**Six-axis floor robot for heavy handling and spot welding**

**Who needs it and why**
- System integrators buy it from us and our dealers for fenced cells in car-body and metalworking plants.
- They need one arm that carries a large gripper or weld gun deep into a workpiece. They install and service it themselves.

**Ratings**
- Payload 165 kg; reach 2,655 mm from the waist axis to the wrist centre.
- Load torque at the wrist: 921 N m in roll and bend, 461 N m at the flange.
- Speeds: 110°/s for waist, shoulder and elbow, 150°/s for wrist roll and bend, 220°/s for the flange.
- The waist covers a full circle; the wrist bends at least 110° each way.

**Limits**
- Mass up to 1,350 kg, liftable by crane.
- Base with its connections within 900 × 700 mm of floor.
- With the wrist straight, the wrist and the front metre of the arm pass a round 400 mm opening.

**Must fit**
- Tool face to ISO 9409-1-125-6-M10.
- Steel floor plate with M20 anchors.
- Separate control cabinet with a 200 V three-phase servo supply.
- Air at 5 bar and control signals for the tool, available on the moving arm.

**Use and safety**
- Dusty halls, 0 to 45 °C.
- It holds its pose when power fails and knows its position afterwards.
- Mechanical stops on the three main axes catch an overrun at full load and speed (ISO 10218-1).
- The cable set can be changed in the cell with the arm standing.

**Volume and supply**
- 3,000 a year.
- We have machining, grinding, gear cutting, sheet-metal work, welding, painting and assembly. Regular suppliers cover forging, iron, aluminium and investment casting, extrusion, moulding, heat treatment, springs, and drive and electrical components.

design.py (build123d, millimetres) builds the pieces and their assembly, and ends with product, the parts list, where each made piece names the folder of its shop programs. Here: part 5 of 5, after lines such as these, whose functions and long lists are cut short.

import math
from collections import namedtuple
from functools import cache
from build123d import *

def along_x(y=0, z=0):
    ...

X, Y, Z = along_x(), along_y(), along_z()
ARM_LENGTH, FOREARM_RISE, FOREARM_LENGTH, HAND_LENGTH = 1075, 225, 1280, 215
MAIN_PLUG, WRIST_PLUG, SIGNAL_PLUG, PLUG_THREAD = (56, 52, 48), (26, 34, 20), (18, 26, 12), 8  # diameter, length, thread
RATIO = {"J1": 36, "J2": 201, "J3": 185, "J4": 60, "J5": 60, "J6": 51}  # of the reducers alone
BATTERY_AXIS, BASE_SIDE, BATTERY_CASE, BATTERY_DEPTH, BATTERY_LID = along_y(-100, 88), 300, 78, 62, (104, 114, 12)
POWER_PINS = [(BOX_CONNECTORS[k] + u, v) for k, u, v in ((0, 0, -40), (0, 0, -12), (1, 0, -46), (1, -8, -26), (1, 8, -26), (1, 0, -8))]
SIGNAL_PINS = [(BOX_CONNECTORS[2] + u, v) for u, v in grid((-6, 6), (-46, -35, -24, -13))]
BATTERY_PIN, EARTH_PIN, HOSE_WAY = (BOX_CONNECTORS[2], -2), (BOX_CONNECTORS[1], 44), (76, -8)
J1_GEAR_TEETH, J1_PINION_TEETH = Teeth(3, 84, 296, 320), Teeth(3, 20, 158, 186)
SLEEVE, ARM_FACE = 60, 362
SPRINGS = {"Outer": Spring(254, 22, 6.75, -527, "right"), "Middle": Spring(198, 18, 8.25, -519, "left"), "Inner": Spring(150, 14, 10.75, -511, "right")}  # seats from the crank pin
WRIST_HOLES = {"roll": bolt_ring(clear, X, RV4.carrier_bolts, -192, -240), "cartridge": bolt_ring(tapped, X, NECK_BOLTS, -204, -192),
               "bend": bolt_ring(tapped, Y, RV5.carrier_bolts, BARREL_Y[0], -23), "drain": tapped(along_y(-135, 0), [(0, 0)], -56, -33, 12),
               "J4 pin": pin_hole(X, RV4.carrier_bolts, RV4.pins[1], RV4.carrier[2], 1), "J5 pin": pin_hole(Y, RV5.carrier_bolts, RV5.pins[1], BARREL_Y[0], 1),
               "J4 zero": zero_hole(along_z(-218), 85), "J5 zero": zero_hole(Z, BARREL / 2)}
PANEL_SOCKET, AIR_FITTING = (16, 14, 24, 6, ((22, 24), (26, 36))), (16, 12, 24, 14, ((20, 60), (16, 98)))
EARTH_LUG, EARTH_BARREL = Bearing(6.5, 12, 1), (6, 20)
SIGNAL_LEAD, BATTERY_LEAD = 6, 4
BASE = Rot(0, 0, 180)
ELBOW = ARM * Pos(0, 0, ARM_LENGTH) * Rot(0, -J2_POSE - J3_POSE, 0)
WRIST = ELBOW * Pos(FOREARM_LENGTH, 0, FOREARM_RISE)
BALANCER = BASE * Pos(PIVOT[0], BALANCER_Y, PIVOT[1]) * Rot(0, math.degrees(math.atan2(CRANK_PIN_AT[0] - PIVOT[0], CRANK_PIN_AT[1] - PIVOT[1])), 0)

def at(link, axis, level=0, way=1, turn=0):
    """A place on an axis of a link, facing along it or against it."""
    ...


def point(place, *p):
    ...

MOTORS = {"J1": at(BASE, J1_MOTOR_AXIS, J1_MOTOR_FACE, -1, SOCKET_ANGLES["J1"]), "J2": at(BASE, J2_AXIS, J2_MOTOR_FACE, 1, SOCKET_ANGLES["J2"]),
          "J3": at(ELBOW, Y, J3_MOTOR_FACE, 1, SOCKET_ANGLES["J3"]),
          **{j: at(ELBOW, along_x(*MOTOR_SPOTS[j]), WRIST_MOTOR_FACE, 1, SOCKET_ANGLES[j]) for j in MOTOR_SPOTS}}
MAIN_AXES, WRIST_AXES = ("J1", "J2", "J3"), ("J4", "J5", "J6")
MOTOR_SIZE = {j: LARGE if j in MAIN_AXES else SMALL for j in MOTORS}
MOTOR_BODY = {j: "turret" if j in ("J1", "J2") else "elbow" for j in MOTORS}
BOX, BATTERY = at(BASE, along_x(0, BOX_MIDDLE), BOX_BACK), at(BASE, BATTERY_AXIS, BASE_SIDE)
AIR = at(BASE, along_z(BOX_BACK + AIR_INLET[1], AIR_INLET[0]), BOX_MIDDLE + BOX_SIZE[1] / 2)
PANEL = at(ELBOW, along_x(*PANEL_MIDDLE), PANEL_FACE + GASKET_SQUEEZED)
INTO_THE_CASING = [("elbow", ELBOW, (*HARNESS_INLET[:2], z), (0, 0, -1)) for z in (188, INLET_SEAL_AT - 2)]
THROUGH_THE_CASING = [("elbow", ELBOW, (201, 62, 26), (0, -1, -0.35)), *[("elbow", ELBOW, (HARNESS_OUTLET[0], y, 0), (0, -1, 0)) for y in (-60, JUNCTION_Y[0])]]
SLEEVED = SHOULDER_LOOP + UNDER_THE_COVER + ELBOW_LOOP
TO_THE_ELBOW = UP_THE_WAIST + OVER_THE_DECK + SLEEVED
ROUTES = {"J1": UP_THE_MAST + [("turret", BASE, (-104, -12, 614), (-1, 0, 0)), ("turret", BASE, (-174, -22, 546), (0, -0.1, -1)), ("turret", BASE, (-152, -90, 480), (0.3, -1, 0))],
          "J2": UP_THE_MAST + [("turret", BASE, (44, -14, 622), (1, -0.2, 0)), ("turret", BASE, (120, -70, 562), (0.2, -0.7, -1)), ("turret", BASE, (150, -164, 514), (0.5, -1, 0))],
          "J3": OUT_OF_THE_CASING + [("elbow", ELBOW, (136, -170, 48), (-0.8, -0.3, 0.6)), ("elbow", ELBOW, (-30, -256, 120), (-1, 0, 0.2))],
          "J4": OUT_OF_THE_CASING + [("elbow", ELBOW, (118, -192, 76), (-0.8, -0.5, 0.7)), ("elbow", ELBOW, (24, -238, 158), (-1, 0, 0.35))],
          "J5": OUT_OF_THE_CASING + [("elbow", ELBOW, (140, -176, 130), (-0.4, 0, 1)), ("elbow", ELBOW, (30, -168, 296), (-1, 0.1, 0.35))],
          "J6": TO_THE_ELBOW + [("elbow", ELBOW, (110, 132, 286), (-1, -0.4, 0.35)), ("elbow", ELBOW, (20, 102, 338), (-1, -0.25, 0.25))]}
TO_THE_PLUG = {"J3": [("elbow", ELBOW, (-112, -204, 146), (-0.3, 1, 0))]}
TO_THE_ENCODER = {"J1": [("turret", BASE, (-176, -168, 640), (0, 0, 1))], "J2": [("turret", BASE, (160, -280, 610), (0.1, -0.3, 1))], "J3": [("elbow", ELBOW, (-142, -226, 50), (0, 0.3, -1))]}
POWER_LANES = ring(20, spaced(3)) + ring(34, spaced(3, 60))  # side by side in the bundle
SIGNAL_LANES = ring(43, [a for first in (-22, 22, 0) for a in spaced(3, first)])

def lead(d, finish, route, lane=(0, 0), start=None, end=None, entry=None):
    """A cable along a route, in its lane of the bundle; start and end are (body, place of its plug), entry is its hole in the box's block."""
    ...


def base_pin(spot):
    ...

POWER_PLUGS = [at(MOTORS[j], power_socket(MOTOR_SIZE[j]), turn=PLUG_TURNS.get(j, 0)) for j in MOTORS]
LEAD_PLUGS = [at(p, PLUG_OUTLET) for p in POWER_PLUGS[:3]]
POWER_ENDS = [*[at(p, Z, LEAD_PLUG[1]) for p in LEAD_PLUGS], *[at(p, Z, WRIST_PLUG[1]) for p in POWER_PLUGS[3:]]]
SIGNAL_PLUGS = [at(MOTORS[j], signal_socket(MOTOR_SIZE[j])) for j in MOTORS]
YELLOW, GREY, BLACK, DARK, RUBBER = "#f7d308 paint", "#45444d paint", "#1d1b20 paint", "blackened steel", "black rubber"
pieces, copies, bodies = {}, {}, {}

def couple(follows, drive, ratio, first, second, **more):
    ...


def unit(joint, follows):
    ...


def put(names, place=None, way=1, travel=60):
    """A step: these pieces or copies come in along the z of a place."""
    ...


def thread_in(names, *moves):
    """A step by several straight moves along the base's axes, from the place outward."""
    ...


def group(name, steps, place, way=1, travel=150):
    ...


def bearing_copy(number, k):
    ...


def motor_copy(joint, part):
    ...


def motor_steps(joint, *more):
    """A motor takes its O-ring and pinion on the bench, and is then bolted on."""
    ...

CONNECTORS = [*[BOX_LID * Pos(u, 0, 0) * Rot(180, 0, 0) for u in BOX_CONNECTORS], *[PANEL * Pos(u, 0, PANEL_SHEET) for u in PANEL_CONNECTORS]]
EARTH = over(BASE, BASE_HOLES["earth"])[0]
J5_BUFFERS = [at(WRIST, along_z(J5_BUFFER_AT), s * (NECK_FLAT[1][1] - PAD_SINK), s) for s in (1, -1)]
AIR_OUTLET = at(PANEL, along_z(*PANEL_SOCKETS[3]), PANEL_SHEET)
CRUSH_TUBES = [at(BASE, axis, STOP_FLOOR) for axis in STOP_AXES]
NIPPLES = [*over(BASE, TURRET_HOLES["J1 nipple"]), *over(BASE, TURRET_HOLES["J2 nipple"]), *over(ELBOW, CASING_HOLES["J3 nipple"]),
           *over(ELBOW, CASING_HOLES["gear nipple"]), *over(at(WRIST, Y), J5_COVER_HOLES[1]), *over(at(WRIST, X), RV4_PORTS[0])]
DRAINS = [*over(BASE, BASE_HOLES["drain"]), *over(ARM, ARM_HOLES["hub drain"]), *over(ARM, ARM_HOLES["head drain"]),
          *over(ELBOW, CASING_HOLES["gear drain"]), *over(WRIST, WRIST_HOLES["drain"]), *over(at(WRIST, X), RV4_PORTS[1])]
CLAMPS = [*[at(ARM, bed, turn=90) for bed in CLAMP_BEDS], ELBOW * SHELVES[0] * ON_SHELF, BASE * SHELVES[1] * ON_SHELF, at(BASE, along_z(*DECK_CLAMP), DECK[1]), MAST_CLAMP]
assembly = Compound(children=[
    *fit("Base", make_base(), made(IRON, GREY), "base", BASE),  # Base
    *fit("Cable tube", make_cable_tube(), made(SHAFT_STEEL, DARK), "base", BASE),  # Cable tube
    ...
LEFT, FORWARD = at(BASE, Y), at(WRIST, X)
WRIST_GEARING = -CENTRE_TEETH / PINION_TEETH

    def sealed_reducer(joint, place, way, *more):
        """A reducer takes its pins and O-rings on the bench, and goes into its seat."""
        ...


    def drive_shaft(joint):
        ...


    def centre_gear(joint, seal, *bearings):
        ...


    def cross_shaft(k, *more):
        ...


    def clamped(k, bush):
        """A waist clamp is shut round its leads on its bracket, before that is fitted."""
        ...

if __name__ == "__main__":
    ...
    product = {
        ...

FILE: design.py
        # The wrist is a differential. Each train is listed with the joints before it at rest; the controller adds -2 turns of the J5
        # and J6 motors for a turn of J4, and 2 of the J6 motor for a turn of J5
        "couples": [
            unit("J1", "J1 centre gear"), unit("J2", "J2 rotor"), unit("J3", "J3 rotor"), unit("J4", "J4 shaft"), unit("J5", "J5 input"), unit("J6", "J6 input"),
            couple("J1 rotor", "J1 centre gear", J1_GEAR_TEETH.count / J1_PINION_TEETH.count, "J1 pinion-1", "J1 centre gear-1"),
            couple("J5 shaft", "J5", 1 - RATIO["J5"], "J5 bevel pinion-1", "J5 bevel gear-1"),
            couple("second cross shaft", "J6 input", -1, "Bevel cross shaft-2", "J6 bevel gear-1"),
            couple("idler", "second cross shaft", -1, "Idler gear-1", "Side gear-2"), couple("first cross shaft", "idler", -1, "Side gear-1", "Idler gear-1"),
            couple("J6 shaft", "first cross shaft", 1, "J6 bevel pinion-1", "Bevel cross shaft-1"),
            *[couple(f"{j} rotor", f"{j} shaft", WRIST_GEARING, f"{j} pinion-1", f"{j} centre gear-1") for j in WRIST_AXES]],
        "drives": [{"joint": j, "by": [motor_copy(j, "stator"), motor_copy(j, "rotor")], "rated": rated, "peak": peak, "speed": speed, "brake": True, **more}
                   for j, rated, peak, speed, more in (("J1", 3600, 9000, 110, {}), ("J2", 4900, 12250, 110, {}), ("J3", 3700, 9250, 110, {}), ("J4", 1000, 2450, 150, {}),
                                                       ("J5", 1000, 2450, 150, {"with": "J4"}), ("J6", 600, 1400, 220, {"with": "J5"}))],  # the J6 motor turns with J4 as well
        "tools": [{"on": "Tool flange-1", "at": point(WRIST, HAND_LENGTH, 0, 0), "payload_kg": 165}],
        # The cabinet holds the breaker, fuses, amplifiers, brake relays and the two-channel stop circuit, which cuts motor and brake power. Its rails end at the base:
        #   Base connector-1 (J1, J2) and -2 (J3 to J6): 200 V three-phase and earth, one amplifier channel and one power lead a motor. All windings give 0.85 N m an ampere.
        #     J1 to J3: 36 A, 90 A peak (76 N m), on 100 A contacts and 10 mm2 ETFE cores, which bear 42 A in the bundle at 45 C.
        #     The earth pin goes to the base's own screw; the leads' earth cores bond turret and elbow through the motor frames.
        #   Signal connector-1: 90 V DC, 0.4 A a brake, from the brake relay to the pair in each power lead;
        #     5 V, 0.3 A an encoder, with its serial pair to the axis card; one signal lead to each encoder's plug.
        #     6 V, under 1 mA, joins these leads there by a fused two-core lead from the four cells. 24 V, 2 A, and the tool's inputs and outputs go to the two tool connectors.
        #   Air inlet: 5 bar, one 6 x 4 hose to Tool coupling-4. The other three couplings have no hose
        "cables": [
            lead(SLEEVE, "#a3a1a6 plastic", SLEEVED + INTO_THE_CASING),
            *[lead(MOTOR_SIZE[j].lead, RUBBER, ROUTES[j] + TO_THE_PLUG.get(j, []), POWER_LANES[k], base_pin(POWER_PINS[k]), (MOTOR_BODY[j], POWER_ENDS[k]), POWER_PINS[k]) for k, j in enumerate(MOTORS)],
            *[lead(SIGNAL_LEAD, RUBBER, ROUTES[j] + TO_THE_ENCODER.get(j, []), SIGNAL_LANES[k], base_pin(SIGNAL_PINS[k]), (MOTOR_BODY[j], at(SIGNAL_PLUGS[k], Z, SIGNAL_PLUG[1])), SIGNAL_PINS[k])
              for k, j in enumerate(MOTORS)],
            *[lead(SIGNAL_LEAD, RUBBER, TO_THE_ELBOW + INTO_THE_CASING, SIGNAL_LANES[k], base_pin(SIGNAL_PINS[k]), ("elbow", at(place, Z, -10, -1)), SIGNAL_PINS[k]) for k, place in enumerate(CONNECTORS[3:], 6)],
            lead(SIGNAL_LEAD, "blue plastic", TO_THE_ELBOW + INTO_THE_CASING + THROUGH_THE_CASING[:1], SIGNAL_LANES[8], ("base", at(AIR, Z, -AIR_FITTING[1], -1)),
                 ("elbow", at(AIR_OUTLET, Z, -PANEL_SOCKET[1], -1)), HOSE_WAY),
            lead(6, "green plastic", [("base", BASE, (-380, -10, 172), (1, -0.2, 0.3))], start=base_pin(EARTH_PIN), end=("base", at(EARTH, along_x(0, EARTH_BARREL[0] / 2), EARTH_BARREL[1]))),
            lead(BATTERY_LEAD, "red plastic", [("base", BASE, (-200, 80, 40), (1, 0.2, -0.3)), ("base", BASE, (-110, 110, 30), (0.7, 0.7, 0))], start=base_pin(BATTERY_PIN),
                 end=("base", at(BATTERY, Z, -BATTERY_DEPTH, -1)), entry=BATTERY_PIN)],
        "order": [
            put("Base"), put("Stop pin-1", BASE, 1, 100), put("Tube O-ring", BASE),
            *group("cable tube", [put("Cable tube"), put("Tube liner-1", BASE, -1)], BASE, 1, 120), put("Tube screw", BASE), *sealed_reducer("J1", BASE, 1), put("J1 case bolt", BASE),
            put("J1 centre gear", BASE, 1, 120), put("Centre gear screw", BASE),
            *group("turret", [put("Turret"), put("J1 oil seal", BASE, -1, 120), put("Slider washer", BASE, -1), put("Stop slider", BASE, -1), put("Slider screw", BASE, -1)], BASE), put("Turret bolt", BASE, 1, 560),
            *[step for k, place in enumerate(CRUSH_TUBES, 1) for step in (put(f"J2 crush tube-{k}", place), put(f"Stop set screw-{k}", LEFT, -1, 30), put(f"J2 stop buffer-{k}", place, 1, 30))],
            *motor_steps("J1", *group("J1 pinion", [put("J1 pinion"), put(bearing_copy(6012, 1), BASE, 1, 80), put("J1 circlip", BASE)], BASE, -1), put("J1 draw bolt", BASE, -1, 160)),
            *sealed_reducer("J2", LEFT, 1), put("J2 case bolt", LEFT, 1, 80), *motor_steps("J2", put("J2 reducer input", LEFT, 1, 80), put("Input draw bolt-1", LEFT, 1, 140)),
            thread_in("Lower arm", (0, 80, 0), (0, 0, 700)), put("Shoulder bolt", LEFT, 1, 120),
            *group("J3 stop", [put("Stop pin-2"), put("J3 stop buffer", LEFT, 1, 120)], LEFT, -1, 90),
            # The can is closed under a press, and pinned on with the arm upright and the rod jacked out through the lid's hole
            *group("balancer", [
                put("Balancer plate"), put("Rod guide", BALANCER, 1, 130), put("Rod guide screw", BALANCER), *[put(f"{name} spring", BALANCER, -1, 420) for name in SPRINGS],
                *group("piston", [put("Balancer rod"), put("Balancer piston", BALANCER, -1, 90), put("Piston nut", BALANCER, -1)], BALANCER, -1, 520), put("Rod wiper", BALANCER),
                put("Rod end", BALANCER), put(bearing_copy(22206, 1), LEFT), put("Eye circlip", LEFT),
                *group("can", [put("Balancer can"), put(bearing_copy(22205, 1), LEFT), put(bearing_copy(22205, 2), LEFT, -1)], BALANCER, -1, 520),
                put("Balancer bolt", BALANCER), put("Balancer lid", BALANCER, -1), put("Lid screw", BALANCER, -1)], BALANCER, -1, 700),
            put("Pivot pin-1", LEFT, 1, 80), put("Pivot pin-2", LEFT, -1, 80), put(copies["Pivot screw"][:4], LEFT), put(copies["Pivot screw"][4:], LEFT, -1),
            thread_in("Crank sleeve", (0, -38, 0), (-46, 0, 0), (0, -170, 0), (0, 0, 400)),

            thread_in("Crank pin", (0, 98, 0), (45, 0, -25), (0, 200, 0)), put("Crank screw", LEFT, 1, 30), put("Crank bolt", LEFT, 1, 130),
            *group("elbow", [put("Elbow casing"), *sealed_reducer("J3", LEFT, 1), put("J3 case bolt", LEFT, 1, 90)], LEFT, -1), put("Elbow bolt", LEFT, 1, 90),
            *motor_steps("J3", put("J3 reducer input", LEFT, 1, 80), put("Input draw bolt-2", LEFT, 1, 140)),
            put("Wave spring", FORWARD, 1, 140), put("Clock pin-13", FORWARD),
            *group("centre gears", [
                put("J6 centre gear"), put(bearing_copy(6804, 2), FORWARD, -1), put(bearing_copy(6804, 1), FORWARD, 1, 160),
                *centre_gear("J5", "J6 shaft seal", 6809, 6808), *drive_shaft("J6"), *centre_gear("J4", "J5 shaft seal", 6814, 6813), *drive_shaft("J5"), *drive_shaft("J4")], FORWARD),
            *[step for k, j in enumerate(WRIST_AXES) for step in motor_steps(j, put(f"{j} pinion", FORWARD), put(f"Pinion washer-{k + 1}", FORWARD), put(f"{j} draw bolt", FORWARD, 1, 80))],
            put("Forearm O-ring", FORWARD, 1, 920), *group("forearm", [put("Forearm"), put("J4 shaft seal", FORWARD, -1, 80), put("Blanking plug-5", LEFT, -1)], FORWARD, 1, 950),
            put("Forearm washer", FORWARD), put("Forearm bolt", FORWARD), *sealed_reducer("J4", FORWARD, 1), put("J4 case bolt", FORWARD),
            *group("wrist", [
                put("Wrist housing"), put("J5 oil seal", LEFT), put(bearing_copy(6810, 1), LEFT),
                *[put(pad, place, 1, 20) for pad, place in zip(copies["J5 stop buffer"], J5_BUFFERS)],
                *group("neck", [put("Neck cartridge"), put("J5 neck seal", FORWARD), put(bearing_copy(6908, 1), FORWARD), put("Neck spacer", FORWARD, -1, 170),
                                put(bearing_copy(6908, 2), FORWARD, -1, 130), put("J5 bevel pinion", FORWARD, 1, 140), put("Lock nut", FORWARD, -1, 120),
                                put(bearing_copy(6904, 1), FORWARD), put("J6 bevel pinion", FORWARD, 1, 200), put("Neck needle bearing", FORWARD, -1, 70), put("J6 neck seal", FORWARD, -1, 70),
                                put("Neck shim", FORWARD, 1, 200), put("Neck O-ring", FORWARD, 1, 200)], FORWARD, -1, 240),
                put("Neck screw", FORWARD, -1)], FORWARD, 1, 200),
            *[{"put": [copy], "path": [list(Vector(point(WRIST, *move)) - WRIST.position) for move in ((62, 0, 0), (0, *spot))]}
              for copy, spot in zip(copies["Wrist bolt"], WRIST_HOLES["roll"].spots)],
            *group("hand", [put("Tilting housing"), put("Outlet plug", FORWARD, -1, 260)], FORWARD, 1, 200),
            # The first cartridge centres the hand on its support bearing; the reducer settles in the play of its pilots, and is bolted last.
            *cross_shaft(1, put("Cartridge O-ring", LEFT, -1)),
            *sealed_reducer("J5", LEFT, -1, put("J5 bevel gear", LEFT)), put("J5 carrier bolt", LEFT, -1, 100), put("J5 case bolt", LEFT, -1),
            put("J5 cover O-ring", LEFT, -1), put("J5 cover", LEFT, -1), put("J5 cover screw", LEFT, -1),
            *sealed_reducer("J6", FORWARD, 1, put("J6 bevel gear", FORWARD, -1), put("J6 sealing cap", FORWARD)), put("J6 case bolt", FORWARD), put("Tool flange", FORWARD), put("Flange bolt", FORWARD),
            *cross_shaft(2),
            put("Idler pin", LEFT), *group("idler", [put("Idler gear"), put(bearing_copy(6003, 5), LEFT, -1), put(bearing_copy(6003, 6), LEFT)], LEFT), put("Idler circlip", LEFT),
            put("Side cover gasket", LEFT), put("Wrist side cover", LEFT), put("Side cover screw", LEFT), put("Cover plug", LEFT),
            # The made-up loom is fed in from the rear, plugs first, up the tube and along the arm; it comes out the same way with the robot standing.
            thread_in("Tube liner-2", (0, 0, 30), (-110, 0, 0), (0, -24, 0), (-250, 0, 0)),
            *group("base clamp", [put("Waist bracket-1"), *clamped(4, "Clamp bush-1")], BOX, -1, 240), put(copies["Waist bracket screw"][:2], BOX, -1, 80),
            {"group": "mast", "steps": [put("Waist bracket-2"), *clamped(6, "Mast bush")]}, thread_in("@mast", (0, 0, 12), (-70, 0, 0), (-20, -56, 0), (-300, 0, 0)),
            thread_in(copies["Waist bracket screw"][2:], (0, 0, 30), (0, -20, 0), (-300, 0, 0)),
            put("Deck bush", BASE, 1, 10), thread_in("Cable clamp-5", (0, 0, 4), (0, 120, 0), (400, 0, 0)),
            thread_in(copies["Clamp screw"][8:10], (0, 0, 15), (0, 120, 0), (400, 0, 0)),
            *group("guide", [put("Cable guide"), put("Guide grommet", at(BASE, X), 1, 20)], LEFT), put("Guide screw", LEFT), put("Elbow bracket", LEFT), put("Bracket screw", LEFT),
            *[put(names, CLAMPS[k]) for k in (0, 1) for names in (f"Cable clamp-{k + 1}", copies["Clamp screw"][2 * k:2 * k + 2])], put("Arm cover", LEFT), put("Arm cover screw", LEFT),
            put("Cable clamp-3", CLAMPS[2], 1, 20), put(copies["Clamp screw"][4:6], CLAMPS[2], 1, 20), put(copies["Clamp nut"][:2], CLAMPS[2], -1, 20),
            put(copies["Blanking plug"][:4], PANEL, 1, 130), put("Inlet grommet", ELBOW, 1, 30), put("Outlet grommet", LEFT, -1, 30), put("Panel gasket", PANEL),
            *group("tool panel", [put("Tool panel"), put("Tool connector", PANEL), put(copies["Connector screw"][12:], PANEL), put("Tool coupling", PANEL),
                                  put(copies["Bulkhead nut"][1:], PANEL, -1)], PANEL, 1, 60), put("Panel screw", PANEL),
            *group("connector box", [put("Connector box"), put("Plate nut", BOX), *group("box front", [put("Box front"), put("Bulkhead nut-1", BASE, -1, 40)], BOX, 1, 120),
                                     put("Air inlet", BASE), put("Cable entry block", BOX), put("Box gasket", BOX)], BOX, -1),
            put(copies["Box screw"][:2], LEFT, 1, 16), put(copies["Box screw"][2:], LEFT, -1, 16), put("Earth lug", EARTH, 1, 110), put("Earth screw", EARTH, 1, 110), put("Plate gasket", BOX, -1),
            *group("connector plate", [put("Connector plate"), put("Connector nut", BOX), put(["Base connector", "Signal connector"], BOX, -1), put(copies["Connector screw"][:12], BOX, -1)], BOX, -1),
            put("Plate screw", BOX, -1),
            put("Battery holder", LEFT, 1, 80), put("Backup cell", LEFT, 1, 80), put("Battery lid", LEFT), put("Battery screw", LEFT),
            *[put(copy, place, 1, 20) for name, places in (("Power plug", POWER_PLUGS[:3]), ("Lead plug", LEAD_PLUGS), ("Wrist power plug", POWER_PLUGS[3:]), ("Signal plug", SIGNAL_PLUGS), ("Grease nipple", NIPPLES), ("Drain bolt", DRAINS))
              for copy, place in zip(copies[name], places)]],
        "show": [
            {"move": {"J1": -45, "J2": 58, "J3": -4, "J5": -50}, "seconds": 1.3},
            {"move": {"J1": -20, "J2": 20, "J3": 10, "J5": -100, "J6": 90}, "seconds": 1},
            {"move": {"J1": 70, "J2": 40, "J3": 30, "J4": 150, "J5": 40, "J6": -120}, "seconds": 1.5},
            {"move": {"J1": 100, "J2": 74, "J3": 22, "J4": 180, "J5": 60, "J6": -180}, "seconds": 1},
            {"move": {"J1": 0, "J2": 0, "J3": 0, "J4": 0, "J5": 0, "J6": 0}, "seconds": 1.9}],
        "stands": False,
        "mounted": ["Base-1"],
        "spec": {"grams": 1170000, "celsius": [0, 45], "mates": [["Tool flange-1", "PCD 125"]],
                 "loads": [{"joint": j, "newton_metres": torque} for j, torque in zip(WRIST_AXES, (921, 921, 461))],
                 "flows": [{"of": "air", "bar": 5, "in": point(AIR, 0, 0, AIR_FITTING[4][-1][1] - 2), "out": point(AIR_OUTLET, 0, 0, PANEL_SOCKET[4][-1][1] - 2)}]},
    }
